**Background**

A builder of pressure washers, car washes and misting lines needs a belt-driven high-pressure water pump. It goes into several machines, some with the belt on the left and some on the right. Operators change worn water seals and valves on site, often beside a wet floor.

**Goals**

- Deliver at least 13 l/min at 950 rpm, the speed of the existing belt drive, against 140 bar.
- Keep the spray steady: delivery never falls below 70% of its mean.
- Draw no more than 5 kW at the shaft.
- Run 1,000 hours at 140 bar before the shaft bearings are due.
- Let water seals and valves be changed with the oil left in.
- Keep leaking water out of the oil.

**Constraints**

- Volume: 5,000 a year.
- The machine's relief valve opens at 155 bar. Nothing may yield at that pressure.
- Pulley: 20 mm bore, 6 mm key, on either end of the shaft. The unused end must be covered.
- Frame: four M10 bolts, 136 mm apart fore and aft and 133 mm across, with the shaft 107 mm above the frame. The pump must slide at least 50 mm on them, square to the shaft, to tension the belt.
- Some machines have a flat deck instead, with four M8 screws from below on 125 x 80 mm (125 mm square to the shaft), 70 mm under the shaft.
- Hoses: 1/2 NPT supply and 3/8 NPT pressure, each to fit on either side.
- Supply: a break tank that gives at least 0.3 bar at the inlet; water up to 60 °C.
- Size on the frame, over everything that sticks out: 330 mm fore and aft, 290 mm along the shaft, 190 mm high.
- Mass: at most 12 kg, as one person lifts it in.
- Surroundings: spray, detergent and outdoor air.

# The design

## What the numbers ask for

At 950 rpm, 13 l/min needs 13.7 cm³ a turn before losses. I aim for 17 cm³, which gives 15 l/min at an expected filling of 93%. The strength case is 155 bar, where the relief valve opens; the life case is 140 bar.

## From belt to pressure

**1. Three plungers on a crank.** One plunger stops delivering for half of each turn. Two, half a turn apart, both stand still at the dead centres. Three at 120 degrees overlap: at the worst angle one alone moves at 0.80 of crankpin speed, against a mean of 0.955 for all three, so with full chambers and prompt valves delivery stays at 84% of its mean. A swashplate could also drive three, but its shaft points at the head and leaves only one end for a pulley.

**2. Bore 20 mm, stroke 18 mm.** Three plungers sweep 3 x 314 mm² x 18 mm = 17.0 cm³. Each takes 314 mm² x 15.5 MPa = 4.9 kN.
- A 25 mm bore with a 12 mm stroke sweeps much the same, but raises the force to 7.6 kN.
- An 18 mm bore with a 22 mm stroke lowers it to 3.9 kN, and the 53 mm cheeks that its 11 mm throw needs would still pass through the 62 mm bearing bores, but the seals would rub 22% further each turn.

**3. A one-piece crankcase, loaded from the side.** A case split level with the shaft would put a joint through both bearing bores and the crosshead guides. Here the 51 mm crankshaft slides in through one bearing bore, and the rod caps are screwed on through the rear opening. The case is A380 aluminium, with outer walls mostly 3.5 mm and up.

**4. Crossheads take the side load.** A 60 mm rod on a 9 mm throw leans enough to push sideways with about 0.74 kN. A 26 mm zinc crosshead carries that in an oiled bore, so the water seals don't have to. The zinc is cast round a groove in the C45 plunger rod.

**5. Rods without bushes.** Rod and cap are A380, running on hardened steel. The big end bears with 4.9 kN / (31 x 14 mm) = 11 MPa. The small end bears with 4.9 kN / (10 x 11.6 mm) = 42 MPa, which is high for bare aluminium and needs an endurance run.

## Keeping water and oil apart

**6. A dry gap.** An oil seal closes each rod at the case. The water seals sit in the head, and the well between them is open below. A stainless slinger on each rod throws drips off before they reach the oil seal.

**7. Ceramic plungers, standing seals.** A 20 x 72 mm alumina sleeve slides through the seals and can't rust. Behind the high pressure seal, cross holes lead to the inlet gallery, so leakage returns to suction and the seal is cooled. A second seal holds that low pressure. A felt wick oils the plunger behind it.

**8. Dowels for the head.** The brass lands leave 0.15 mm round each plunger. The head's 11 mm holes on M10 screws would let it shift 0.5 mm, so two 6 mm dowels place it, one in a hole and one in a slot.

## A head that opens from outside

**9. Every valve under its own plug.** Inlet valves face forward and discharge valves face up. One vertical drilling per plunger joins both to the chamber. Stacking the two valves in one bore saves three plugs, but the lower valve could then be reached only through the upper one.

**10. Light valves.** A 1.5 N spring over the 10 mm seat bore (79 mm²) opens at about 0.19 bar. The valve lifts 2.5 mm, and a cage guides it and stops its rim.

**11. Forged aluminium bronze, chromed.** A casting risks pores that leak at 155 bar; sawn bar wastes most of its metal. Forged brass yields at 140 to 200 MPa, and the head sees up to 160, so a soft batch could crack and burst. The bronze is ordered with a yield strength of at least 300 MPa; it costs more than brass and is slower to machine. The plungers stand 36 mm apart, which leaves 3 mm between the M33 threads of the seal cases.

**12. Two M10 screws in ears.** With the middle and one outer plunger delivering, the nearer screw takes 4.9 kN x (107/142 + 1/2) = 6.1 kN. Tightened to 38 N m it holds about 19 kN. The ear roots are blended at R4.

## Standing on two kinds of frame

**13. Removable rails.** Two 3 mm steel angles put the shaft at 107 mm. Their 74 mm slots give about 64 mm of belt travel. Without them, four M8 holes in the feet fit the flat deck.

## Making 5,000 a year

- **Crankcase and covers:** die cast, machined, powder coated; they need draft, even walls and cored bosses.
- **Crankshaft:** drop forged in 42CrMo4, turned, hardened, ground with its fillets.
- **Rod and cap:** die cast, then bored as a bolted pair.
- **Head and valve plugs:** hot forged, the head in aluminium bronze CW307G and the plugs in brass CW617N, machined, chromed; the head parts in the plane of the plungers.
- **Seal cases, valve seats, plunger rods:** turned from bar; the rods are then hardened, ground and hard chromed.
- **Plunger retainers:** cold headed, with rolled threads.
- **Valves, slingers, guard, rails:** pressed from sheet.
- **Wicks, valve springs:** cut from felt; coiled from stainless wire.
- **Seal retainers, collars, valve cages:** moulded in acetal; the oil pan in PP, filler cap and vent dome in ABS.
- **Bought:** 6305 bearings, ceramic sleeves, seals, O-rings, pins, key, sight gauge, drain and pipe plugs, fasteners; also the supply strainer, which is packed with the pump and isn't in the model.

## Order of assembly

1. Pin the rods to their crossheads and slide them in from the rear.
2. Push them forward, pass the crankshaft through a side bore, and fit the bearings, with retaining compound round their outer rings: the aluminium widens more than the steel as it warms, and could let them creep.
3. Screw on the rod caps, then fit the bearing covers, guard, key and rear cover.
4. From the front, fit the oil seals, slingers, washers, plungers and retainers, then the seal retainers, wicks, collars and dowels.
5. Build up the head aside, slide it over the plungers and tighten both screws evenly.
6. Lift the oil pan in from below and push its pegs back into the case.
7. Bolt on the rails at 10 N m, as the cored feet bear no great clamping force. Fill with 0.55 l of oil and fit the cap.

## Check against the brief

- **Flow:** met on calculation, 15 l/min at 93% filling; 81% would be enough for the 13 l/min asked.
- **Steadiness:** to be tested. The crank's motion alone gives 84% of the mean at the lowest point, but late valves and poor filling lower it.
- **Power:** met on calculation, about 4.5 of the 5 kW allowed, at 155 bar (17.0 cm³ x 15.5 MPa = 263 J a turn, at an expected mechanical efficiency of 0.93).
- **Bearing life:** met on calculation with a 200 mm pulley. At 140 bar the mean bearing load is about 3.9 kN. A 6205, rated at 14 kN, would last (14/3.9)³, some 46 million turns, or only 810 hours. The 6305 is rated at 20.6 kN: (20.6/3.9)³ is some 147 million turns, or 2,600 hours. A belt pull of 1 kN adds at most 1.4 kN to the nearer bearing, which still leaves just over 1,000 hours; a 200 mm pulley stays below that, at about 2 x 41 N m / 0.1 m = 0.8 kN, and gives some 1,200 hours. The buyer must still be asked for the pulley's diameter, as one under about 165 mm pulls harder than 1 kN. The 62 mm bearing takes an 89 mm boss with its screws on a 77 mm circle, 2.9 mm clear of the O-ring seat; a 75 mm circle would leave 1.9 mm.
- **No yielding at 155 bar:** not yet shown for every piece. The crankpin sees 77 MPa in plain bending, about twice that in its fillets, where its hardened steel bears at least 650 MPa. The rod's shank sees 4.9 kN / 88 mm² = 56 MPa, and A380 yields at about 160 MPa. The case's lugs are of A380 too, and the stress that 6.1 kN puts in their roots must be worked out before release. The head's ear roots and the sharp edges where drillings meet are estimated at 140 to 160 MPa, and 160/300 is 53% of what its bronze bears before it yields. As a head that yields can burst, a pressure test must bear the estimate out before the pump's release.
- **Service with the oil in:** met; valves come out under their plugs, seals with the head.
- **Water kept out of the oil:** to be tested. Leaks gather in the oil pan under the wicks and spill over it through the open well, but a wet rod may still carry some water past a worn oil seal.
- **Pulley, cover, frames and hoses:** met. Both 20 mm shaft ends have a 6 mm keyway, the guard covers one, and both NPT sizes open on either side, with unused ports plugged. The rail slots lie 136 x 133 mm apart and give 64 mm of travel for the 50 mm asked; the M8 holes lie 125 x 80 mm apart, 70 mm under the shaft. The pipe threads need tape.
- **Supply at 0.3 bar:** the valves open at 0.19 bar; filling at full speed, with the strainer in the line, is to be tested.
- **Water at 60 °C:** to be tested with the seals.
- **Size:** met, 298 x 263 x 174.5 mm, with the guard and filler cap, within 330 x 290 x 190 mm.
- **Mass:** met, about 9.9 kg against 12 kg, with the head's 351 cm³ of aluminium bronze at 7.6 g/cm³.
- **Spray and detergent:** to be tested. Most of the outside is coated or plated, but the pulley end of the shaft is only oiled; detergent washes that off, so a lasting rust protection must be chosen for it. Through a vent in the crown of the filler cap, a jet straight down could reach the oil. So the crown is closed, and the cap breathes over a 3 mm neck and down inside the dome's 48 mm rim, which ends 2 mm below the top of the neck.

Two more weak spots remain. The crosshead pin bears on the zinc with 53 MPa (4.9 kN on 10 x 9.2 mm), which belongs in the same endurance run as the rods. And the way round a lifted valve is a ring only 1.8 mm wide, so each pump comes with a 0.5 mm strainer for the supply line.

design.py (build123d, millimetres) builds the pieces and their assembly, and ends with product, the parts list, where each made piece names the folder of its shop programs. Its other words: bodies: what moves as one, the first standing still; joins: how the copies of a body hold; joints: a tree, each at 0 in the pose drawn; holds_by: the pair that keeps a setting, or hand, or load; stops: copies that meet at the end of a range; loops: pins that close a linkage; springs: their two ends; order: each copy with the way it comes from, and how far; show: about six seconds of the product at work; stands: false if it is held, hung or bolted down; mounted: what a wall, door or bench holds; part_of: the larger machine; yearly: how many are made in a year; spec: the ratings, loads, sizes and flows of such a product; tolerances: datums, sizes and fits that matter, by piece. Part 1 of 2:

FILE: design.py
"""Triplex plunger pump: 3 x 20 mm bore, 18 mm stroke, 15 l/min at 155 bar and 950 rpm.
The large pieces have their origin on the crank axis, with x toward the head; round pieces are built along z."""
from math import asin, cos, degrees, radians, sin, sqrt, tan

from build123d import *


# Layout
SHAFT_HEIGHT, PITCH = 107, 36
CYLINDERS, PHASES = (-PITCH, 0, PITCH), (0, 120, 240)
THROW, ROD_LENGTH = 9, 60
CAST_DRAFT, CORE_DRAFT, FORGE_DRAFT, MOULD_DRAFT = 2, 1.2, 1.5, 1
DIE_STOCK = 0.5  # on the machined faces of die castings

# Crankcase
REAR_X, JOINT_X, WALL = -45, 147, 3.6
REAR_W, FRONT_W, REAR_H, FRONT_H, CAMBER, EDGE_R, FRONT_R = 128, 119, 104, 52, 1.5, 13, 21
BOSS_D, BOSS_Y, BOLT_CIRCLE = 89, 78.5, 77
POCKET_R, POCKET_W, POCKET_ARC, POCKET_DEPTH = 37.8, 6.4, 62, 16.5
PAD_X, PAD_Y, PAD_W, PAD_H, PAD_HOLE_Z, PAD_HOLE_D, PAD_HOLE_DEPTH = 94, 66, 30, 41, 11.5, 10, 4
RIB_Y, RIB_T = 65, 2.5
EAR_Y, EAR_R, EAR_ROOT, LUG_ROOT, LUG_X = 71, 11, (52, 16.5), (102, 64.5), 122
FILLER_X, FILLER_Z, FILLER_D = 94, 51, 45
FILLER_THREAD, FILLER_RING_SEAT = (33, 1.5, 21), (37, 3.5)
CAP_LAND = 3.2  # plain stem under the cap, for its O-ring
OILER_X, OILER_D = 136, 4
FOOT_Z, FOOT_Y, FOOT_W, FOOT_L, WEB_Z, WEB_T = -70, 48, 16, 28, -50, 4
CHANNEL_W, CROSS_WEBS_Z = 10, (-69, -65)
FEET_X, RAIL_BOLTS_X, RAIL_BOLT_Z, RAIL_BOLT_HOLE = (-26, 100), (-31, 94), -62, 9
FOOT_HOLES_X, FOOT_HOLE_Y = (-20, 105), 40  # M8 on 125 x 80, for mounting without rails
ROOM_W, ROOM_H, ROOM_CORNER, ROOM_DRAFT, BULKHEAD_X = 117.6, 93.4, 91.2, 0.75, 120
WELL_W, WELL_H, WELL_R, DRIP_W = 109, 44, 15, 100
BOSS_FLOOR_Y = 50  # the bearing bores end in the oil space
LUG_CORE, LUG_CORE_Z, DOWEL_CORE, FOOT_CORE, FOOT_DEPTHS = (126, 12), -4, (5.6, 25), (10, 10), (19, 34)
DOWEL_Y, DOWEL_Z, DOWEL_D, DOWEL_L, DOWEL_OUT, DOWEL_SLOT = 60.5, 7.5, 6, 16, 7, 7  # two dowels set the head in line with the guides
GUIDE_X, GUIDE_D, GUIDE_OUTER, GUIDE_WEB = 48, 26, 32.4, 4.5
OIL_SEAL_X, OIL_SEAL, SHAFT_SEAL = 101, (16, 30, 7), (25, 40, 7)
PEG_Y, PEG_Z, PEG_D, PEG_L, PEG_H, PEG_SLIT = 18, -22, 4, 3.5, 2.6, 1
REAR_SCREW_Y, REAR_SCREW_Z, CORNER_R, CORNER_L = 55.5, 44.5, 6.5, 15
M6, M8, M10 = (6, 1, 13), (8, 1.25, 16), (10, 1.5, 20)  # major diameter, pitch, tapped depth

# Covers, filler cap, guard and rails
COVER_T, SCREW_HOLE_D = 4.5, 6.6
HUB_D, HUB_H, HUB_BORE, SPIGOT_L, SPIGOT_RELIEF = 42, 4, 28, 5.8, 55
COVER_RING_SEAT, SHAFT_SEAL_Z = (65.2, 3.4), 2.5
LID_T, LID_LUG_H = 4, 7
LID_H, LID_BOSS_H, LID_WALL, LID_SLOPE = 16, 18, 3.5, 10
LID_DISH, LID_GROOVE, GROOVE_W, GROOVE_DEPTH = (117, 93, 87), (121.2, 97.4, 92.7, 8), 2.1, 1.15  # width, height, corner, radius
GAUGE_THREAD, DRAIN_THREAD, DRAIN_RING_SEAT = (20, 1.5, 10), (13.16, 1.337, 10), (18.2, 1.55)  # G1/4 drain
GAUGE_Z, DRAIN_Z = -7.5, -40  # the gauge at the level of 0.55 l, the drain on the floor of the sump
CAP_AF, CAP_H, CAP_NECK, DOME_D, DOME_RIM, DOME_H, DOME_SKIRT, VENT = 51, 9, 3, 48, 2, 4.5, 2, (3, 1.2)  # the vent's width and height
CAP_WALL, CAP_RECESS, CAP_STEM, CAP_BORE, DOME_WALL, DOME_SPIGOT = 2.5, 36, 13, 26, 2, 5
BREATHER_X, BREATHER_D = 9, 3  # in the splash baffle, out of line with the vent
GUARD_T, GUARD_H, GUARD_BASE, GUARD_TIP, GUARD_R, GUARD_FLANGE, GUARD_EAR, GUARD_SLOT = 1, 51, 48, 26.5, 4, 63, (43.5, 7.5), 7
RAIL_X, RAIL_L, RAIL_H, RAIL_W, RAIL_T, RAIL_BEND, RAIL_TOP_R, RAIL_TOE_R = 69, 240, 53, 30, 3, 2, 18, 15
RAIL_HOLES, RAIL_HOLE_D, RAIL_SLOT_X, RAIL_SLOT_L = (-100, -62.5, 0, 62.5, 100), 9.5, 31.25, 22
TOE_SLOT_X, TOE_SLOT_Y, TOE_SLOT = 68, 18.5, (74, 10.5)
RAIL_SEAT_Z = RAIL_H - SHAFT_HEIGHT + 0.5

# Crank drive
SHAFT_L, SHAFT_D, SHAFT_END, KEY, KEYWAY_DEPTH, CENTRE_D = 258, 20, 37, (25, 6), 3.5, 6  # DIN 6885 key, for the pulley
BEARING, BEARING_Y, SHOULDER_D = (25, 62, 17), 55.5, 33
CRANKPIN_D, CRANKPIN_W, CHEEK_D, CHEEK_Y, CRANKPIN_R, SHOULDER_R = 31, 18.5, 51, 53, 2, 0.8
BIG_END_D, BIG_END_W, SMALL_END_D, SMALL_END_W, SHANK_W = 39, 18, 17, 11.6, 10
ROD_BOLT_Z, ROD_BOSS_D, ROD_BOSS_L, CAP_BOSS_L, ROD_HOLE_D, OIL_HOLE_D, PIN_D, PIN_L = 21.5, 12, 15, 11, 6.4, 3, 10, 22
REGISTER_D, REGISTER_L, REGISTER_PLAY = 8.5, 1.5, 0.02  # two spigots set the cap on its rod
RELIEF_D, RELIEF_Z = 6, 13  # oil pockets, 0.5 deep, where the split meets the bore
CROSSHEAD_REAR, CROSSHEAD_FRONT, CROSSHEAD_FLATS, FORK = -10, 25, 23, (13.2, 20.5, 20)  # from the pin
FORK_R = 2.5  # the fork's corners clear the rims of the small end, so that the rod can float sideways
STAKE = (3, 1)  # width and reach
STEM_REAR, STEM_SHOULDER, STEM_TIP, STEM_D, NECK_D, ANCHOR = 13, 59, 116, 16, 10, (17, 21, 12)  # from the pin
SLINGER_BORE, SLINGER_D, SLINGER_T, WASHER_T, GASKET_T, PLUNGER_D, PLUNGER_L = 10.2, 24, 0.5, 1.6, 1, 20, 72
RETAINER_AF, RETAINER_HEAD, RETAINER_SHANK, RETAINER_L, RETAINER_GROOVE = 14, 4, 15, 29, (6, 7.65)
PLUNGER_REAR = STEM_SHOULDER + SLINGER_T + WASHER_T
RUN, PRESS = 0.05, 0.02  # play of a running fit, grip of a press fit

# Head
FACE_X, TOWER_X, TOWER_Z, TOWER_D, TOWER_WEB = 218, 198, 48, 35, 22
FLANGE_T, FLANGE_R, BARREL_R, EAR_T, EAR_BLEND, SPOT_D, HEAD_HOLE_D = 6, 25, 21.5, 16, 4, 18.5, 11
BROW_Z, BROW_R, FORGE_STOCK = 13.5, 17.5, 1
OUTLET_Z, OUTLET_Y, OUTLET_BOSS, SIDE_RIB_Y, SIDE_RIB_END = 28, 60, 26, 61.5, -22
INLET_X, INLET_Z, INLET_Y, INLET_BOSS, INLET_RIB_Y = 170, -28, 56.5, 30, PITCH + BARREL_R + 0.3
INLET_GALLERY, OUTLET_GALLERY, OUTLET_DRILL = 17.25, 11, (14, 17)  # right through; the far ports are plugged
NPT_12, NPT_38 = (21.34, 1.814, 15.5), (17.15, 1.411, 12)  # 1/2 NPT inlets, 3/8 NPT outlets, a turn deeper than a tight fitting goes
NPT_E1, NPT_L1 = {NPT_12: 19.77, NPT_38: 15.93}, {NPT_12: 8.13, NPT_38: 6.1}  # ASME B1.20.1: pitch diameter at the mouth, hand-tight depth
NPT_TAPER, PORT_CHAMFER = 1 / 16, 0.35
CASE_THREAD, CASE_BORE, HP_SEAL_X, HP_SEAT_X, HP_SEAL = (33, 1.5, 10.5), 30.5, 175, 181, (20, 28, 5)
LEAD_IN, LEAD_ANGLE = 0.9, 30  # both seal bores open wider than their free seals
CHAMBER_D, CHAMBER_X, LINK_D, BLEED_D, BLEED_W, BLEED_DROP = 22, 210, 10, 22, 4, 9.5
PLUG_THREAD, PLUG_RING_SEAT, VALVE_DEPTH, SEAT_D = (22, 1.5, 14.5), (22.6, 3.5), 29, 16

# Plunger seals and valves
SEAL_CASE_X, LP_SEAL_X, LP_SEAL, CASE_RING_X = 142, 148, (20, 26, 6), 162
CASE_RELIEF, CASE_LAND, CASE_SLOT, CROSS_HOLE_D = 155, 20.3, (5, 2.5), 3
SLEEVE_SEAT, SLEEVE_FLANGE, DRAIN_SLOT_X, LIP_X = 3, (32, 1.5), 131.5, 132.7
WICK_X, WICK_T, WICK_BORE, WICK_TAB, WICK_TOP, WICK_FOOT, COLLAR_X, COLLAR_T = 134.5, 3, 19.8, 8, 18, -32, 140, 1.5
PAN_X, PAN_L, PAN_W, PAN_TOP, PAN_BOTTOM, PAN_WALL, PAN_RIB = 135.5, 14, 86, -19, -37, 1.5, 10
PLUG_AF, PLUG_H, PLUG_FLANGE, DIMPLE_D = 24, 9, (30.5, 3), 14
PLUG_L, PLUG_NECK, DIMPLE_DEPTH = 12, 19.4, 9
SEAT_BORE, SEAT_L, SEAT_FLANGE, SEAT_TOP, SEAT_GROOVE = 10, 7, (19.5, 2), 4, (-5.4, 13.6)
VALVE_D, VALVE_T, VALVE_Z, LIFT, SPRING_D, SPRING_WIRE = 15, 1.9, 1.7, 2.5, 6.5, 0.5
CAGE_D, CAGE_RING, CAGE_HUB, CAGE_LEG, CAGE_WALL = 19.6, 4.5, 11, 3, 2
CAGE_TOP = VALVE_DEPTH - PLUG_L
VALVE_RIM = SEAT_FLANGE[1] + (VALVE_D - SEAT_BORE) / 2 + VALVE_T * sqrt(2)
SPRING_L = CAGE_TOP - CAGE_WALL - VALVE_Z - VALVE_T
BACKUP_T, RING_GROOVE, WIDE_GROOVE, GROOVE_DROP = 1, 2.1, 2.8, 3.2  # grooves for cords of 1.5 and 2

UP, DOWN = (Align.CENTER, Align.CENTER, Align.MIN), (Align.CENTER, Align.CENTER, Align.MAX)
SIDES = (-1, 1)
COVER_HOLES = [(a * BOLT_CIRCLE / sqrt(8), b * BOLT_CIRCLE / sqrt(8)) for a in SIDES for b in SIDES]
REAR_HOLES = [(a * REAR_SCREW_Y, b * REAR_SCREW_Z) for a in SIDES for b in SIDES]


def slope(angle):
    return tan(radians(angle))


def facing(x, y, z, way):
    """A place whose z axis looks along an axis of the pump."""
    return Location((x, y, z), {"+X": (0, 90, 0), "-X": (0, -90, 0), "+Y": (-90, 0, 0), "-Y": (90, 0, 0), "+Z": (0, 0, 0), "-Z": (180, 0, 0)}[way])


def turned(*points):
    """The solid that an outline of (diameter, z) gives about z."""
    with BuildPart() as body:
        with BuildSketch(Plane.XZ):
            Polygon(*[(d / 2, z) for d, z in points], align=None)
        revolve(axis=Axis.Z)
    return body.part


def holes(places, *steps):
    """Cuts a stepped hole of (diameter, depth) below each place."""
    depths = [0, *(depth for _, depth in steps)]
    tool = turned((0, 0), *[(d, -z) for (d, depth), start in zip(steps, depths) for z in (start, depth)], (0, -depths[-1]))
    add([place * tool for place in places], mode=Mode.SUBTRACT)


def tap_drill(thread):
    """The core hole of a thread."""
    steps = 20 if thread[0] < 14 else 4
    return round((thread[0] - thread[1]) * steps) / steps


def tapped(thread, drilled=0):
    """The steps of a tapped hole: the thread, and the tap drill 2 pitches deeper at least."""
    d, pitch, depth = thread
    return (d, depth), (tap_drill(thread), max(depth + 2 * pitch, drilled))


def reamed(d, depth):
    """The steps of a blind reamed hole, with its drill 1 deeper."""
    return (d, depth), (round(d - 0.2, 1), depth + 1)


def pipe_major(size, depth):
    """The major diameter of an NPT thread, so deep in its port."""
    return NPT_E1[size] + 0.8 * size[1] - depth * NPT_TAPER


def pipe_minor(size, depth):
    return pipe_major(size, depth) - 1.6 * size[1]


def off_parting(edges):
    """Those edges of a quarter that don't lie in its planes of symmetry."""
    return edges.filter_by(lambda e: abs(e.center().Y) > 0.2 and abs(e.center().Z) > 0.2)


def octagon(width, height, corner, r):
    """A rectangle whose corners are cut along x + y = corner, and rounded."""
    with BuildSketch() as outline:
        Rectangle(width, height)
        Rectangle(corner * sqrt(2), corner * sqrt(2), rotation=45, mode=Mode.INTERSECT)
        fillet(outline.vertices(), r)
    return outline.sketch


def core(width, height, r, depth, draft=CAST_DRAFT):
    """A rounded block that narrows from z = 0 to that depth."""
    with BuildPart() as block:
        for z in (0, depth):
            with BuildSketch(Plane.XY.offset(z)):
                RectangleRounded(width - 2 * z * slope(draft), height - 2 * z * slope(draft), r - z * slope(draft))
        loft(ruled=True)
    return block.part


def ear_outline():
    """Both ears of the joint between case and head."""
    with BuildSketch() as outline:
        with BuildLine():
            TangentArc((EAR_Y + EAR_R, 0), (EAR_Y + EAR_R * sin(radians(16)), EAR_R * cos(radians(16))), tangent=(0, 1))
            Polyline((EAR_Y + EAR_R * sin(radians(16)), EAR_R * cos(radians(16))), EAR_ROOT, (EAR_ROOT[0], 0), (EAR_Y + EAR_R, 0))
        make_face()
        mirror(about=Plane.XZ)
        mirror(about=Plane.YZ)
    return outline.sketch


# ---------------------------------------------------------------- crankcase and covers
def case_section(x, inset=0, r=None):
    """A quarter of the case's section: its top falls in a flat arc toward the head, and its edge grows rounder."""
    along = (x - REAR_X) / (JOINT_X - REAR_X)
    w = (REAR_W + (FRONT_W - REAR_W) * along) / 2 - inset
    h = (REAR_H + (FRONT_H - REAR_H) * along ** 2) / 2 - inset
    with BuildSketch() as section:
        with BuildLine():
            top = TangentArc((0, h), (w - h * slope(CAST_DRAFT), h - CAMBER), tangent=(1, 0))
            Polyline(top @ 1, (w, 0), (0, 0), top @ 0)
        make_face()
        fillet(section.vertices().sort_by_distance((w, h))[0], r or EDGE_R + (FRONT_R - EDGE_R) * along ** 2 - inset)
    return section.sketch


def case_quarter(inset=0):
    with BuildPart() as body:
        loft([Plane.YZ.offset(x) * case_section(x, inset) for x in (REAR_X - 8, (REAR_X + JOINT_X) / 2, JOINT_X + 8)])
    return body.part


def case_side(stock):
    """The upper left quarter of the case, with bearing boss, pad, rib and lug."""
    with BuildPart() as lug:
        extrude(Plane.YZ.offset(LUG_ROOT[0] - 1) * ear_outline(), amount=JOINT_X + 9 - LUG_ROOT[0])
        with BuildSketch() as plan:
            Polygon((LUG_ROOT[0], 0), (JOINT_X + 15, 0), (JOINT_X + 15, EAR_Y + EAR_R + 3),
                    (LUG_X + 1, EAR_Y + EAR_R + 3), (LUG_X - 4, LUG_ROOT[1]), LUG_ROOT, align=None)
            fillet(plan.vertices().sort_by_distance((LUG_X - 4, LUG_ROOT[1]))[0], 5)
        extrude(amount=20, taper=CAST_DRAFT, mode=Mode.INTERSECT)
        top = lug.faces().filter_by(lambda f: f.normal_at().Z > 0.3 and f.center().Y > 0).edges()
        fillet(off_parting(top).filter_by_position(Axis.X, LUG_ROOT[0] + 1, LUG_X + 2).filter_by_position(Axis.Y, LUG_ROOT[1] - 1, EAR_Y + EAR_R), 2)
        with BuildSketch(Plane.XZ):
            with Locations((PAD_X, 0)):
                Ellipse(PAD_W / 2, PAD_H / 2)
            split(bisect_by=Plane.XZ, keep=Keep.BOTTOM)
        extrude(amount=-PAD_Y)
    with BuildPart() as corner:  # fuller round the screws of the rear cover
        loft([Plane.YZ.offset(REAR_X + x) * case_section(REAR_X + x, 0.2, r) for x, r in ((-5, CORNER_R), (CORNER_L, CORNER_R), (CORNER_L + 10, EDGE_R + 3))], ruled=True)
    with BuildPart() as side:
        add(case_quarter())
        with BuildSketch(Plane.XZ):
            Circle(BOSS_D / 2)
            split(bisect_by=Plane.XZ, keep=Keep.BOTTOM)
        extrude(amount=-BOSS_Y - stock)
        fillet(off_parting(side.edges(Select.NEW)), 3)
        add(lug.part)
        fillet(off_parting(side.edges(Select.NEW)).filter_by_position(Axis.X, 0, JOINT_X), 2)
        with BuildSketch(Plane.YZ.offset(BOSS_D / 2 - 3)):
            Polygon((FRONT_W / 2, 0), (RIB_Y, 0), (RIB_Y - 0.2, RIB_T / 2), (FRONT_W / 2, RIB_T), align=None)
        extrude(amount=PAD_X - BOSS_D / 2)
        add(corner.part)
    return side.part


def case_outside(stock=0):
    """The crankcase without its rooms; stock stands on the faces that are milled."""
    rear, front, rise, top = FEET_X[0] + FOOT_L / 2, FEET_X[1] - FOOT_L / 2, WEB_Z - FOOT_Z, -25
    grow = 2 * (top - FOOT_Z) * slope(CORE_DRAFT)
    under = Plane((0, 0, top), x_dir=(1, 0, 0), z_dir=(0, 0, -1))
    with BuildPart() as feet:
        with BuildSketch(under):
            with Locations(*[(sum(FEET_X) / 2, side * (FOOT_Y - WEB_T / 2)) for side in SIDES]):
                Rectangle(FEET_X[1] - FEET_X[0], WEB_T - 1 + grow)
        extrude(amount=top - FOOT_Z, taper=CORE_DRAFT)
        with BuildSketch(Plane.XZ):
            Polygon((rear - 6, FOOT_Z), (rear - 6 + rise, WEB_Z), (front + 3 - rise, WEB_Z), (front + 3, FOOT_Z), align=None)
        extrude(amount=REAR_W, both=True, mode=Mode.SUBTRACT)
        for x, z in zip(RAIL_BOLTS_X, CROSS_WEBS_Z):
            with BuildSketch(under):
                with Locations((x, 0)):
                    Rectangle(CHANNEL_W + 2 * WEB_T + grow, 2 * FOOT_HOLE_Y)
            extrude(amount=top - z, taper=CORE_DRAFT)
        with BuildSketch(under):
            with Locations(*[(x, side * (FOOT_Y - FOOT_W / 2 + 0.5)) for x in FEET_X for side in SIDES]):
                RectangleRounded(FOOT_L + grow, FOOT_W + grow, 5)
        extrude(amount=top - FOOT_Z + stock, taper=CORE_DRAFT)
        for x, depth in zip(RAIL_BOLTS_X, FOOT_DEPTHS):
            add(Pos(x, 0, FOOT_Z - 1) * core(CHANNEL_W, 2 * (FOOT_Y - FOOT_W), 2, top - FOOT_Z + 2, CORE_DRAFT), mode=Mode.SUBTRACT)
            add([facing(x - 0.5, side * (FOOT_HOLE_Y + 0.5), FOOT_Z - 1, "+Z") * core(*FOOT_CORE, 3, depth) for side in SIDES], mode=Mode.SUBTRACT)
    with BuildPart() as case:
        add(case_side(stock))
        mirror(about=Plane.XZ)
        mirror(about=Plane.XY)
        with Locations((FILLER_X, 0, FILLER_Z + stock)):
            Cone(FILLER_D / 2 + 25 * slope(CAST_DRAFT), FILLER_D / 2, 25, align=DOWN)
        fillet(case.edges(Select.NEW), 3)
        add(feet.part)
        split(bisect_by=Plane.YZ.offset(REAR_X - stock))
        split(bisect_by=Plane.YZ.offset(JOINT_X + stock), keep=Keep.BOTTOM)
    return case.part


def crank_room():
    """The oil space, open to the rear, round the three crosshead guides and over the seal well."""
    with BuildPart() as guides:
        with BuildSketch(Plane.YZ.offset(BULKHEAD_X).reverse()):
            grow = 2 * (BULKHEAD_X - GUIDE_X) * slope(CORE_DRAFT)
            with Locations(*[(y, 0) for y in CYLINDERS]):
                Circle((GUIDE_OUTER + grow) / 2)
        extrude(amount=BULKHEAD_X - GUIDE_X, taper=CORE_DRAFT)
        with BuildSketch(Plane.YZ.offset(BULKHEAD_X).reverse()):
            Rectangle(2 * PITCH, GUIDE_WEB + grow)
        extrude(amount=BULKHEAD_X - GUIDE_X, taper=CORE_DRAFT)
        with Locations(*[facing(BULKHEAD_X, side * PEG_Y, PEG_Z, "-X") for side in SIDES]):
            Cone(PEG_D + 0.5, PEG_D, 9, align=UP)
        add(seal_well(3))
    with BuildPart() as room:
        add(case_quarter(WALL))
        mirror(about=Plane.XZ)
        mirror(about=Plane.XY)
        extrude(Plane.YZ.offset(REAR_X - 1) * octagon(ROOM_W, ROOM_H, ROOM_CORNER, 6), amount=BULKHEAD_X + 6 - REAR_X, taper=ROOM_DRAFT, mode=Mode.INTERSECT)
        add(guides.part, mode=Mode.SUBTRACT)
    return room.part

def seal_well(wall=0):
    """The dry room between case and head, open below and cored into the lugs; with wall, what encloses it."""
    mouth, depth = Location(Plane.YZ.offset(JOINT_X + 1).reverse()), JOINT_X + 1 - BULKHEAD_X + 1.3 * wall
    with BuildPart() as well:
        add(mouth * core(WELL_W + 3 * wall, WELL_H + 2 * wall, WELL_R - 3 * wall, depth))
        add(mouth * Pos(0, -LUG_CORE_Z) * core(*LUG_CORE, 3, depth))
        add(mouth * Pos(0, WELL_H / 2 + 2) * core(DRIP_W + 6 * wall, WELL_H, 2, depth))
    return well.part


def dowel_cores():
    """The dowel holes are cored deep, so that the lugs stay sound."""
    d, depth = DOWEL_CORE
    pin = turned((0, 0), (d, 0), (d - 2 * depth * slope(CORE_DRAFT), -depth), (0, -depth))
    return [facing(JOINT_X + DIE_STOCK, side * DOWEL_Y, DOWEL_Z, "+X") * pin for side in SIDES]

def boss_pockets():
    """Four cored pockets between the screws of a bearing boss, below z = 0."""
    with BuildPart() as pockets:
        with BuildSketch(Plane.XY.offset(1)):
            with PolarLocations(0, 4):
                SlotArc(Edge.make_circle(POCKET_R, start_angle=-POCKET_ARC / 2, end_angle=POCKET_ARC / 2), POCKET_W)
        extrude(amount=-POCKET_DEPTH - 1, taper=CAST_DRAFT)
    return pockets.part


def make_crankcase():
    bosses = [facing(0, BOSS_Y, 0, "+Y"), facing(0, -BOSS_Y, 0, "-Y")]
    with BuildPart() as case:
        add(case_outside())
        add([crank_room(), seal_well(), *dowel_cores(), *[boss * boss_pockets() for boss in bosses]], mode=Mode.SUBTRACT)
        holes(bosses, COVER_RING_SEAT, (BEARING[1], BOSS_Y - BOSS_FLOOR_Y))
        holes([boss * Pos(*at) for boss in bosses for at in COVER_HOLES], *tapped(M6))
        holes([facing(REAR_X, y, z, "-X") for y, z in REAR_HOLES], *tapped(M6, CORNER_L + 7))
        holes([facing(BULKHEAD_X, y, 0, "+X") for y in CYLINDERS], (OIL_SEAL[1], BULKHEAD_X - OIL_SEAL_X), (GUIDE_D, BULKHEAD_X - GUIDE_X))
        holes([facing(BULKHEAD_X, side * PEG_Y, PEG_Z, "+X") for side in SIDES], *reamed(PEG_D, PEG_L + 0.5))
        holes([facing(JOINT_X, side * DOWEL_Y, DOWEL_Z, "+X") for side in SIDES], *reamed(DOWEL_D - PRESS, DOWEL_L - DOWEL_OUT))
        holes([facing(JOINT_X, side * EAR_Y, 0, "+X") for side in SIDES], (M10[0], JOINT_X - LUG_X + 7))
        holes([Pos(FILLER_X, 0, FILLER_Z)], FILLER_RING_SEAT, (FILLER_THREAD[0], FILLER_THREAD[2] + 3))
        holes([Pos(OILER_X, y, REAR_H / 2) for y in CYLINDERS], (OILER_D, REAR_H / 2))
        for x, depth in zip(FOOT_HOLES_X, FOOT_DEPTHS):
            holes([facing(x, side * FOOT_HOLE_Y, FOOT_Z, "-Z") for side in SIDES], *tapped(M8, depth))
        for side, way in zip(SIDES, ("-Y", "+Y")):
            holes([facing(PAD_X, side * PAD_Y, s * PAD_HOLE_Z, way) for s in SIDES], (PAD_HOLE_D, PAD_HOLE_DEPTH))
            holes([facing(x, side * FOOT_Y, RAIL_BOLT_Z, way) for x in RAIL_BOLTS_X], (RAIL_BOLT_HOLE, FOOT_W + 2))
            with Locations((0, side * (FOOT_Y + 2), FOOT_Z)):  # seats of the rails
                Box(2 * JOINT_X, 4, 2 * (RAIL_SEAT_Z - FOOT_Z), mode=Mode.SUBTRACT)
    return case.part


def cover_holes():
    """The cored screw holes of a bearing cover."""
    hole = turned((0, -1), (SCREW_HOLE_D - 0.1, -1), (SCREW_HOLE_D + 0.3, COVER_T), (0, COVER_T))
    return [Pos(*at) * hole for at in COVER_HOLES]


def make_bearing_cover():
    spigot = BEARING[1] - RUN
    with BuildPart() as cover:
        add(turned((HUB_BORE, COVER_T + HUB_H), (HUB_D - 1, COVER_T + HUB_H), (HUB_D, COVER_T), (BOSS_D - 0.4, COVER_T),
                   (BOSS_D, 0), (spigot, 0), (spigot, 0.6 - SPIGOT_L), (spigot - 1.2, -SPIGOT_L),
                   (SPIGOT_RELIEF, -SPIGOT_L), (SPIGOT_RELIEF - 0.4, 0), (SHAFT_SEAL[1] + 6.4, 0), (SHAFT_SEAL[1] + 6, 0.8 - SPIGOT_L),  # cored between spigot and seal
                   (SHAFT_SEAL[1], 0.8 - SPIGOT_L), (SHAFT_SEAL[1], SHAFT_SEAL_Z), (HUB_BORE, SHAFT_SEAL_Z)))
        fillet(cover.edges().filter_by(GeomType.CIRCLE).filter_by_position(Axis.Z, COVER_T, COVER_T).sort_by(SortBy.RADIUS)[-1], 1)
        add(cover_holes(), mode=Mode.SUBTRACT)
    return cover.part


def lid_casting(stock=0):
    """The rear cover before it is machined, with its joint face on z = 0."""
    inside = (LID_DISH[0] - 2 * LID_WALL, LID_DISH[1] - 2 * LID_WALL, LID_DISH[2] - LID_WALL * sqrt(2))
    bosses = ((GAUGE_Z, GAUGE_THREAD[0] + 8, LID_BOSS_H - GAUGE_THREAD[2]), (DRAIN_Z, DRAIN_RING_SEAT[0] + 3, 1))
    with BuildPart() as hollow:
        extrude(Pos(Z=-1) * octagon(*inside, 6), amount=LID_H - LID_WALL + 1, taper=LID_SLOPE)
        fillet(hollow.faces().sort_by(Axis.Z)[-1].edges(), 1.5)
        for z, d, foot in bosses:
            with Locations((0, z, foot)):
                Cone(d / 2 - 1, d / 2, LID_H - foot, align=UP, mode=Mode.SUBTRACT)
    with BuildPart() as lid:
        loft([Pos(Z=z) * case_section(REAR_X, z * slope(CAST_DRAFT), CORNER_R) for z in (-stock, LID_T)])
        mirror(about=Plane.XZ)
        mirror(about=Plane.YZ)
        extrude(Pos(Z=LID_T) * octagon(*LID_DISH, 9), amount=LID_H - LID_T, taper=LID_SLOPE)
        fillet(lid.faces().sort_by(Axis.Z)[-1].edges(), 3)
        for z, d, _ in bosses:
            with Locations((0, z, LID_T)):
                Cone(d / 2 + 0.5, d / 2, LID_BOSS_H - LID_T + stock, align=UP)
        add(hollow.part, mode=Mode.SUBTRACT)
        with Locations(*[(*at, -stock) for at in REAR_HOLES]):
            Cone(CORNER_R + 0.8, CORNER_R + 0.4, LID_LUG_H + stock, align=UP)
    return lid.part


def groove_flank(side):
    width, height, corner, r = LID_GROOVE
    return octagon(width + side * GROOVE_W, height + side * GROOVE_W, corner + side * GROOVE_W / sqrt(2), r + side * GROOVE_W / 2)


def make_rear_cover():
    with BuildPart() as lid:
        add(lid_casting())
        with BuildSketch():
            add(groove_flank(1))
            add(groove_flank(-1), mode=Mode.SUBTRACT)
        extrude(amount=GROOVE_DEPTH, mode=Mode.SUBTRACT)
        holes([Pos(*at, LID_LUG_H) for at in REAR_HOLES], (SCREW_HOLE_D, LID_LUG_H))
        holes([Pos(0, GAUGE_Z, LID_BOSS_H)], (GAUGE_THREAD[0], GAUGE_THREAD[2]))
        holes([Pos(0, DRAIN_Z, LID_BOSS_H)], DRAIN_RING_SEAT, *tapped(DRAIN_THREAD, LID_BOSS_H))
    return lid.part


def make_filler_cap():
    stem, lean = FILLER_THREAD[0], 2 * slope(MOULD_DRAFT)
    with BuildPart() as cap:
        with BuildSketch() as hexagon:
            RegularPolygon(CAP_AF / 2, 6, major_radius=False)
            fillet(hexagon.vertices(), 4)
        extrude(amount=CAP_H, taper=MOULD_DRAFT)
        add(turned((0, 0), (CAP_AF + 12, 0), (CAP_AF + 12, CAP_H - 3), (CAP_AF - 3, CAP_H), (0, CAP_H)), mode=Mode.INTERSECT)
        with BuildSketch() as hollow:
            RegularPolygon(CAP_AF / 2 - CAP_WALL, 6, major_radius=False)
            fillet(hollow.vertices(), 2)
        extrude(amount=CAP_H - CAP_WALL - 0.5, taper=MOULD_DRAFT, mode=Mode.SUBTRACT)
        tube, top = CAP_RECESS + 2 * CAP_WALL, CAP_H + CAP_NECK
        add(turned((0, -CAP_STEM), (stem - 2, -CAP_STEM), (stem, 1 - CAP_STEM), (stem, 0), (tube, 0), (tube + lean * CAP_H, CAP_H),
                   (tube, CAP_H), (tube - lean * CAP_NECK, top), (0, top)))
        add(turned((0, top), (CAP_RECESS, top), (CAP_RECESS, top - 3), (CAP_RECESS - 0.2, CAP_WALL),
                   (CAP_BORE + lean * CAP_STEM, CAP_WALL), (CAP_BORE, CAP_WALL - CAP_STEM), (0, CAP_WALL - CAP_STEM)), mode=Mode.SUBTRACT)
        with Locations((BREATHER_X, 0, -CAP_STEM)):
            Cone(BREATHER_D / 2, BREATHER_D / 2 + 0.1, CAP_WALL, align=UP, mode=Mode.SUBTRACT)
    return cap.part


def make_vent_dome():
    """The top of the cap's neck is z = 0. Air passes over it through a slot, and leaves downward inside the rim."""
    r, spigot = DOME_D / 2, CAP_RECESS / 2 + 0.1  # a shear joint, which melts in the ultrasonic weld
    with BuildPart() as dome:
        with BuildSketch(Plane.XZ) as section:
            with BuildLine():
                TangentArc((0, DOME_H), (r - 0.1, DOME_RIM), tangent=(1, 0))
                Polyline((r - 0.1, DOME_RIM), (r, -DOME_SKIRT), (r - 1.8, -DOME_SKIRT), (r - 2, 0),
                         (spigot, 0), (spigot, 2 - DOME_SPIGOT), (spigot - 0.4, 0.5 - DOME_SPIGOT),
                         (spigot - DOME_WALL + 0.8, 0.5 - DOME_SPIGOT), (spigot - DOME_WALL + 0.6, 1))
                TangentArc((0, DOME_H - DOME_WALL), (spigot - DOME_WALL + 0.6, 1), tangent=(1, 0))
                Line((0, DOME_H - DOME_WALL), (0, DOME_H))
            make_face()
            fillet(section.vertices().sort_by_distance((r, DOME_RIM))[0], 1.2)
        revolve(axis=Axis.Z)
        with Locations((-(spigot + r - 5.5) / 2, 0, VENT[1])):
            Box(r - spigot + 0.5, VENT[0], VENT[1] + DOME_SPIGOT, align=DOWN, mode=Mode.SUBTRACT)
    return dome.part


def guard_form(inset, reach):
    """The drawn cone on a flange out to the radius reach: its outside, or with inset its inside."""
    side = inset * sqrt(1 + ((GUARD_BASE - GUARD_TIP) / 2 / GUARD_H) ** 2)
    root, tip = (GUARD_BASE / 2 - side, GUARD_T - inset), (GUARD_TIP / 2 - side, GUARD_H - inset)
    with BuildPart() as form:
        with BuildSketch(Plane.XZ) as section:
            Polygon((0, -10), (reach, -10), (reach, root[1]), root, tip, (0, tip[1]), align=None)
            fillet(section.vertices().sort_by_distance(root)[0], GUARD_R + inset)
            fillet(section.vertices().sort_by_distance(tip)[0], GUARD_R - inset)
        revolve(axis=Axis.Z)
    return form.part


def make_shaft_guard():
    with BuildPart() as guard:
        add(guard_form(0, BOSS_D))
        add(guard_form(GUARD_T, BOSS_D), mode=Mode.SUBTRACT)
        with BuildSketch() as flange:
            Circle(GUARD_FLANGE / 2)
            touch = (GUARD_FLANGE / 2 * cos(radians(50)), GUARD_FLANGE / 2 * sin(radians(50)))
            Polygon(*[(side * x, side * y) for side in SIDES for x, y in ((touch[0], -touch[1]), (GUARD_EAR[0], -GUARD_EAR[1]), GUARD_EAR, touch)], align=None)
            with Locations(*[(side * (BOLT_CIRCLE / 2 + 5), 0) for side in SIDES]):
                SlotCenterToCenter(10, GUARD_SLOT, mode=Mode.SUBTRACT)
            fillet(flange.vertices().group_by(lambda v: abs(v.X))[-1], 1.5)
        extrude(amount=GUARD_H, mode=Mode.INTERSECT)
    return guard.part


def make_rail():
    """The upright leg lies against the feet at y = 0; the toe points to -y."""
    with BuildPart() as rail:
        with BuildSketch(Plane.YZ) as section:
            Polygon((0, 0), (0, RAIL_H), (-RAIL_T, RAIL_H), (-RAIL_T, RAIL_T), (-RAIL_W, RAIL_T), (-RAIL_W, 0), align=None)
            fillet(section.vertices().sort_by_distance((0, 0))[0], RAIL_BEND + RAIL_T)
            fillet(section.vertices().sort_by_distance((-RAIL_T, RAIL_T))[0], RAIL_BEND)
        extrude(amount=RAIL_L / 2, both=True)
        fillet(rail.edges().filter_by(Axis.Y).group_by(Axis.Z)[-1], RAIL_TOP_R)
        fillet(rail.edges().filter_by(Axis.Z).group_by(Axis.Y)[0], RAIL_TOE_R)
        with BuildSketch(Plane.XZ):
            with Locations(*[(x, SHAFT_HEIGHT + RAIL_BOLT_Z) for x in RAIL_HOLES]):
                Circle(RAIL_HOLE_D / 2)
            with Locations(*[(side * RAIL_SLOT_X, SHAFT_HEIGHT + RAIL_BOLT_Z) for side in SIDES]):
                SlotOverall(RAIL_SLOT_L, RAIL_HOLE_D)
        extrude(amount=RAIL_T, mode=Mode.SUBTRACT)
        with BuildSketch():
            with Locations(*[(side * TOE_SLOT_X, -TOE_SLOT_Y) for side in SIDES]):
                SlotOverall(*TOE_SLOT)
        extrude(amount=RAIL_T, mode=Mode.SUBTRACT)
    return rail.part


# ---------------------------------------------------------------- crank drive
def crankpin(phase):
    return THROW * cos(radians(phase)), THROW * sin(radians(phase))


KEY_Y, KEYWAY = (SHAFT_L - SHAFT_END) / 2, (KEY[0], KEY[1] - PRESS)  # P9 keyway
JOURNAL_D = BEARING[0] + 0.01  # k5 under the bearings


def shaft_outline(stock=0):
    """From a shaft end to the first cheek; stock stands on the diameters that are ground."""
    end, step = SHAFT_L / 2, SHAFT_L / 2 - SHAFT_END
    return [(SHAFT_D - 2, end), (SHAFT_D + stock, end - 1 - stock / 2), (SHAFT_D + stock, step), (JOURNAL_D - 2.5, step), (JOURNAL_D + stock, step - 2.5 - stock),
            (JOURNAL_D + stock, BEARING_Y), (SHOULDER_D, BEARING_Y), (SHOULDER_D, CHEEK_Y), (CHEEK_D - 2, CHEEK_Y), (CHEEK_D, CHEEK_Y - 1)]


def make_crankshaft():
    half = [(0, SHAFT_L / 2 - CENTRE_D * cos(radians(30))), (CENTRE_D, SHAFT_L / 2), *shaft_outline()]
    with BuildPart() as gap:  # round a crankpin, with a fillet at each cheek
        add(ring(CRANKPIN_D - RUN, 2 * CHEEK_D, CRANKPIN_W))
        fillet(gap.edges().filter_by(GeomType.CIRCLE).group_by(SortBy.RADIUS)[0], CRANKPIN_R)
    with BuildPart() as shaft:
        add(turned(*half, *[(d, -y) for d, y in half[::-1]]), rotation=(90, 0, 0))
        shoulders = ((JOURNAL_D, BEARING_Y), (SHAFT_D, SHAFT_L / 2 - SHAFT_END))
        fillet([e for e in shaft.edges().filter_by(GeomType.CIRCLE) if (round(2 * e.radius, 2), round(abs(e.arc_center.Y), 2)) in shoulders], SHOULDER_R)
        for y, (x, z) in zip(CYLINDERS, map(crankpin, PHASES)):
            add(facing(x, y - CRANKPIN_W / 2, z, "+Y") * gap.part, mode=Mode.SUBTRACT)
        with BuildSketch(Plane.XY.offset(SHAFT_D / 2 - KEYWAY_DEPTH)):
            with Locations((0, KEY_Y), (0, -KEY_Y)):
                SlotOverall(*KEYWAY, rotation=90)
        extrude(amount=KEYWAY_DEPTH, mode=Mode.SUBTRACT)
    return shaft.part


def big_end(length):
    """Ring and bolt bosses of rod and cap, as cast; the bosses reach so far to each side of the joint."""
    with BuildPart() as end:
        with Locations(*[facing(0, 0, side * ROD_BOLT_Z, "+X") for side in SIDES]):
            add(turned((0, -length - 0.3), (ROD_BOSS_D, -length), (ROD_BOSS_D, length), (0, length + 0.3)))
        with BuildSketch(Plane.XZ):
            Rectangle(2 * length - 2, 2 * ROD_BOLT_Z)
        extrude(amount=SHANK_W / 2 - 1.5, both=True, taper=CAST_DRAFT)
        with BuildSketch(Plane.XZ):
            Circle(BIG_END_D / 2)
        extrude(amount=BIG_END_W / 2, both=True, taper=CAST_DRAFT)
        with Locations(facing(0, BIG_END_W / 2, 0, "+Y"), facing(0, -BIG_END_W / 2, 0, "-Y")):  # chamfers that clear the crankpin's fillets
            Cone(CRANKPIN_D / 2 - 1, CRANKPIN_D / 2 + CRANKPIN_R, CRANKPIN_R + 1, align=DOWN, mode=Mode.SUBTRACT)
    return end.part


def big_end_bore():
    """Cuts the bore that rod and cap get as a bolted pair, and its oil pockets."""
    holes([facing(0, BIG_END_W, 0, "+Y")], (CRANKPIN_D, 2 * BIG_END_W))
    holes([facing(0, BIG_END_W, side * RELIEF_Z, "+Y") for side in SIDES], (RELIEF_D, 2 * BIG_END_W))


def rod_casting():
    with BuildPart() as rod:
        add(big_end(ROD_BOSS_L))
        with BuildSketch(Plane.XZ):
            Polygon((0, -7), (ROD_LENGTH, -6), (ROD_LENGTH, 6), (0, 7), align=None)
        extrude(amount=SHANK_W / 2, both=True, taper=CAST_DRAFT)
        with BuildSketch(Plane.XZ):
            with Locations((ROD_LENGTH, 0)):
                Circle(SMALL_END_D / 2)
        extrude(amount=SMALL_END_W / 2, both=True, taper=CAST_DRAFT)
        for side in SIDES:  # ribbed shank
            with BuildSketch(Plane.XZ.offset(side * SHANK_W / 2)):
                with Locations(((BIG_END_D / 2 + ROD_LENGTH - SMALL_END_D / 2) / 2, 0)):
                    SlotOverall(28, 6.5)
            extrude(amount=-side * 3, taper=10, mode=Mode.SUBTRACT)
            fillet(rod.faces(Select.LAST).filter_by(Plane.XZ).sort_by(SortBy.AREA)[0].edges(), 1)
    return rod.part


def make_connecting_rod():
    with BuildPart() as rod:
        add(rod_casting())
        split(bisect_by=Plane.YZ)
        big_end_bore()
        holes([Pos(ROD_LENGTH, 0, SMALL_END_D)], (OIL_HOLE_D, 2 * SMALL_END_D))  # the lower oil hole dips in the oil, the upper catches splash
        holes([facing(ROD_LENGTH, BIG_END_W, 0, "+Y")], (PIN_D + 0.03, 2 * BIG_END_W))
        holes([facing(0, 0, side * ROD_BOLT_Z, "-X") for side in SIDES], (REGISTER_D, REGISTER_L + 0.5), (M6[0], ROD_BOSS_L + 1))
    return rod.part


def make_rod_cap():
    with BuildPart() as cap:
        add(big_end(CAP_BOSS_L + DIE_STOCK))
        split(bisect_by=Plane.YZ, keep=Keep.BOTTOM)
        with Locations(*[facing(0, 0, side * ROD_BOLT_Z, "+X") for side in SIDES]):
            Cylinder((REGISTER_D - REGISTER_PLAY) / 2, REGISTER_L, align=UP)
        big_end_bore()
        holes([facing(-CAP_BOSS_L - 5, 0, side * ROD_BOLT_Z, "-X") for side in SIDES], (ROD_BOSS_D + 1, 5), (ROD_HOLE_D, CAP_BOSS_L + REGISTER_L + 5))
        holes([facing(0, 0, 0, "+X")], (OIL_HOLE_D, BIG_END_D))
    return cap.part


def make_plunger_rod():
    """Along z, from the crosshead pin. The collar behind the anchor groove is knurled, and keys it in the crosshead."""
    start, end, waist = ANCHOR
    neck = NECK_D - RUN
    with BuildPart() as rod:
        add(turned((0, STEM_REAR), (STEM_D - 1, STEM_REAR), (STEM_D, STEM_REAR + 0.5), (STEM_D, start), (waist, start),
                   (waist, end), (STEM_D, end), (STEM_D, STEM_SHOULDER - 1.5), (STEM_D - 1, STEM_SHOULDER),
                   (neck, STEM_SHOULDER), (neck, STEM_TIP - 0.5), (neck - 1, STEM_TIP), (0, STEM_TIP)))
        holes([Pos(Z=STEM_TIP)], *tapped(M6))
    return rod.part


def crosshead_fork():
    with BuildPart() as fork:
        with BuildSketch(Plane.XY.offset(CROSSHEAD_REAR)):
            RectangleRounded(FORK[1], FORK[0], FORK_R)
        extrude(amount=FORK[2], taper=CORE_DRAFT)
        fillet(fork.faces().sort_by(Axis.Z)[-1].edges(), 1)
    return fork.part


def crosshead_flats():
    """Two flats let oil and air pass the crosshead."""
    with BuildPart() as flats:
        with BuildSketch(Plane.XY.offset((CROSSHEAD_REAR + CROSSHEAD_FRONT) / 2)):
            Rectangle(2 * GUIDE_D, CROSSHEAD_FLATS)
        extrude(amount=(CROSSHEAD_FRONT - CROSSHEAD_REAR) / 2, both=True, taper=0.6)
    return flats.part

def crosshead_blank():
    d = GUIDE_D - RUN
    with BuildPart() as head:
        add(turned((0, CROSSHEAD_REAR), (d, CROSSHEAD_REAR), (d, CROSSHEAD_FRONT - 1), (d - 2, CROSSHEAD_FRONT), (0, CROSSHEAD_FRONT)))
        add(crosshead_flats(), mode=Mode.INTERSECT)
        add([crosshead_fork(), make_plunger_rod()], mode=Mode.SUBTRACT)
        holes([facing(0, GUIDE_D, 0, "+Y")], (PIN_D - PRESS, 2 * GUIDE_D))
    return head.part


def make_crosshead():
    """On each flat a punch drives a lug over the end of the pin."""
    width, reach = STAKE
    with BuildPart() as head:
        add(crosshead_blank())
        with Locations(*[(0, side * (PIN_L + CROSSHEAD_FLATS) / 4, PIN_D / 2) for side in SIDES]):
            Box(width, (CROSSHEAD_FLATS - PIN_L) / 2, 2 * reach)
        with Locations(*[(0, side * CROSSHEAD_FLATS / 2, PIN_D / 2 + reach) for side in SIDES]):
            Box(width, CROSSHEAD_FLATS - PIN_L, reach, align=UP, mode=Mode.SUBTRACT)
        add(crosshead_flats(), mode=Mode.INTERSECT)
    return head.part


def make_slinger():
    return ring(SLINGER_BORE, SLINGER_D, SLINGER_T)

def make_plunger_retainer():
    """The underside of the head is z = 0."""
    shank, (start, root) = NECK_D - RUN, RETAINER_GROOVE
    end = start + RING_GROOVE + BACKUP_T
    with BuildPart() as retainer:
        with BuildSketch():
            RegularPolygon(RETAINER_AF / 2, 6, major_radius=False)
        extrude(amount=RETAINER_HEAD)
        add(turned((0, 0), (RETAINER_AF + 4, 0), (RETAINER_AF + 4, RETAINER_HEAD - 1.25), (RETAINER_AF - 1, RETAINER_HEAD), (0, RETAINER_HEAD)), mode=Mode.INTERSECT)
        add(turned((0, 0), (shank, 0), (shank, -start), (root, -start), (root, -end), (shank, -end), (shank, 1 - RETAINER_SHANK), (shank - 1, -RETAINER_SHANK),
                   (M6[0], -RETAINER_SHANK), (M6[0], 0.7 - RETAINER_L), (M6[0] - 1.4, -RETAINER_L), (0, -RETAINER_L)))
    return retainer.part


# ---------------------------------------------------------------- head
def drafted(rear, front, width, height):
    """A block on y > 0 that narrows away from the parting plane, z = 0, up or down to that height."""
    with BuildPart() as block:
        with BuildSketch(Plane.XY if height > 0 else Plane.XY.reverse()):
            with Locations(((rear + front) / 2, 0)):
                Rectangle(front - rear, 2 * width)
        extrude(amount=abs(height), taper=FORGE_DRAFT)
        split(bisect_by=Plane.XZ, keep=Keep.BOTTOM)
    return block.part


def port_boss(x, z, d):
    """A round boss along y, with the drafted rib that ties it to the parting plane."""
    side = 1 if z > 0 else -1
    foot = d / 2 / cos(radians(FORGE_DRAFT)) + abs(z) * slope(FORGE_DRAFT)
    with BuildPart() as boss:
        with BuildSketch(Plane.XZ):
            with BuildLine():
                arc = CenterArc((x, z), d / 2, side * FORGE_DRAFT, side * (180 - 2 * FORGE_DRAFT))
                Polyline(arc @ 1, (x - foot, 0), (x + foot, 0), arc @ 0)
            make_face()
        extrude(amount=-SIDE_RIB_Y - 1)
    return boss.part


def head_top():
    """The quarter of the forging above the plungers: valve towers, outlet boss, barrels and the brow of the front face."""
    with BuildPart() as outlet:
        add(port_boss(TOWER_X, OUTLET_Z, OUTLET_BOSS))
        add(drafted(JOINT_X, FACE_X, SIDE_RIB_Y, 60), mode=Mode.INTERSECT)
        split(bisect_by=Plane.XZ.offset(-PITCH), keep=Keep.BOTTOM)
        fillet(off_parting(outlet.faces().sort_by(Axis.Y)[-1].edges()), 1.5)
    with BuildPart() as top:
        for z in (0, TOWER_Z + FORGE_STOCK):
            grow = (TOWER_Z - z) * slope(FORGE_DRAFT)
            with BuildSketch(Plane.XY.offset(z)) as plan:
                with Locations(*[(TOWER_X, y) for y in CYLINDERS]):
                    Circle(TOWER_D / 2 + grow)
                with Locations((TOWER_X, 0)):
                    Rectangle(TOWER_WEB + 2 * grow, 2 * PITCH)
                fillet([v for v in plan.vertices() if abs(abs(v.X - TOWER_X) - TOWER_WEB / 2 - grow) < 0.01], 4.5 - grow)
        loft(ruled=True)
        split(bisect_by=Plane.XZ, keep=Keep.BOTTOM)
        add(outlet.part)
        fillet(off_parting(top.edges(Select.NEW)), 4)
        for x, length, r, crown, valley, blend in ((JOINT_X + 1, TOWER_X - JOINT_X - 9, BARREL_R, BARREL_R, 10, 6),
                (TOWER_X, FACE_X + 8 - TOWER_X, BROW_R, BROW_Z, 8.5, 3)):
            with BuildSketch(Plane.YZ.offset(x)) as lobes:
                with Locations(*[(y, crown - r) for y in CYLINDERS]):
                    Circle(r)
                Rectangle(2 * PITCH, 2 * valley)
                fillet([v for v in lobes.vertices() if abs(abs(v.X) - PITCH / 2) < 8 and v.Y > 0], blend + 2)
                Rectangle(SHAFT_L, SHAFT_L, align=Align.MIN, mode=Mode.INTERSECT)
            extrude(amount=length)
            fillet(off_parting(top.edges(Select.NEW)), blend)
    return top.part


def head_bottom():
    """The quarter of the forging round the inlet valves and their gallery."""
    side = PITCH + sqrt(BROW_R ** 2 - (BROW_R - BROW_Z) ** 2)
    lobe = side - PITCH + INLET_Z * slope(FORGE_DRAFT)
    with BuildPart() as bottom:
        add(port_boss(INLET_X, INLET_Z, INLET_BOSS))
        add(drafted(JOINT_X, FACE_X, INLET_RIB_Y, -60), mode=Mode.INTERSECT)
        with BuildSketch(Plane.YZ.offset(INLET_X)) as lobes:
            with Locations(*[(y, INLET_Z) for y in CYLINDERS]):
                Circle(lobe)
            Polygon((-PITCH, 0), (-PITCH, INLET_Z - 9), (PITCH, INLET_Z - 9), (PITCH + lobe, INLET_Z), (side, 0), align=None)
            fillet([v for v in lobes.vertices() if abs(v.Y - INLET_Z + 9) < 0.01], 4)
            Rectangle(SHAFT_L, SHAFT_L, align=(Align.MIN, Align.MAX), mode=Mode.INTERSECT)
        extrude(amount=FACE_X + 8 - INLET_X)
        fillet(bottom.edges(Select.NEW).filter_by(lambda e: e.center().Y > PITCH + 12 and e.center().Z < -1), 2.5)
    return bottom.part


def head_flange(thickness, flank):
    """The quarter of the joint flange, with its ear, whose root is blended into that flank of the head."""
    rear = JOINT_X - FORGE_STOCK - 0.7
    with BuildPart() as ear:
        add(flank)
        add(drafted(rear, JOINT_X + EAR_T + 0.8, SHAFT_L, 30))
        fillet(off_parting(ear.edges(Select.NEW)).sort_by(Axis.Y)[-1], EAR_BLEND)
        extrude(Plane.YZ.offset(JOINT_X - 5) * ear_outline(), amount=TOWER_X - JOINT_X, mode=Mode.INTERSECT)
        fillet(off_parting(ear.edges()).filter_by_position(Axis.X, JOINT_X + EAR_T, TOWER_X).sort_by(Axis.Y)[-1], 1.2)
    with BuildPart() as flange:
        with BuildSketch(Plane.YZ.offset(JOINT_X - 5)):
            SlotCenterToCenter(2 * PITCH, 2 * FLANGE_R)
        extrude(amount=thickness + 10)
        add(drafted(rear, JOINT_X + thickness + 0.6, SHAFT_L, 30), mode=Mode.INTERSECT)
        fillet(off_parting(flange.faces().sort_by(Axis.X)[-1].edges()), 2)
        add(ear.part)
    return flange.part


def head_forging():
    """The head before it is machined. Under the parting plane the side rib runs out into the valve block."""
    top = head_top()
    with BuildPart() as under:
        add(mirror(top, Plane.XY, mode=Mode.PRIVATE))
        with BuildSketch(Plane.YZ.offset(JOINT_X)):
            with BuildLine():
                arc = TangentArc((SIDE_RIB_Y + 0.3, 0), (PITCH + 12, SIDE_RIB_END), tangent=(-slope(4), -1))
                Polyline(arc @ 1, (0, SIDE_RIB_END), (0, 0), arc @ 0)
            make_face()
        extrude(amount=FACE_X - JOINT_X - 2, mode=Mode.INTERSECT)
    with BuildPart() as barrel:
        with Locations(facing(JOINT_X, PITCH, 0, "+X")):
            Cylinder(BARREL_R, EAR_T + 2 * EAR_BLEND, align=UP)
        split(bisect_by=Plane.XY)
    inlet_rib = drafted(JOINT_X, JOINT_X + EAR_T + 2 * EAR_BLEND, INLET_RIB_Y, 25)
    with BuildPart() as head:
        add([top, head_flange(FLANGE_T, barrel.part), under.part, head_bottom(), mirror(head_flange(2 * FLANGE_T, inlet_rib), Plane.XY, mode=Mode.PRIVATE)])
        for side in SIDES:
            split(bisect_by=Plane((FACE_X + FORGE_STOCK + 1.2, 0, 0), z_dir=(-1, 0, side * slope(FORGE_DRAFT))))
        mirror(about=Plane.XZ)
    return head.part


VALVE_PORTS = [facing(FACE_X, y, INLET_Z, "+X") for y in CYLINDERS] + [facing(TOWER_X, y, TOWER_Z, "+Z") for y in CYLINDERS]


def dowel_slot():
    """The far dowel stands in a slot, so that the spacing of the two needn't be exact."""
    with BuildSketch(Plane.YZ.offset(JOINT_X)) as slot:
        with Locations((DOWEL_Y, DOWEL_Z)):
            SlotOverall(DOWEL_SLOT, DOWEL_D + PRESS)
    return slot.sketch


def pipe_port(size, drill):
    """An NPT port below z = 0: countersink, taper thread, and the tapered core that runs out into the drilled hole."""
    d, _, depth = size
    run_out = (pipe_minor(size, 0) - drill) / NPT_TAPER
    return turned((0, 0), (d + 2 * PORT_CHAMFER, 0), (pipe_major(size, 0.4), -0.4), (pipe_major(size, depth), -depth),
                  (pipe_minor(size, depth), -depth), (drill, -run_out), (0, -run_out))


SEAL_BORES = ((CASE_BORE, JOINT_X + tapped(CASE_THREAD)[1][1]), (HP_SEAL[1], HP_SEAL_X))  # diameter, and x of the mouth
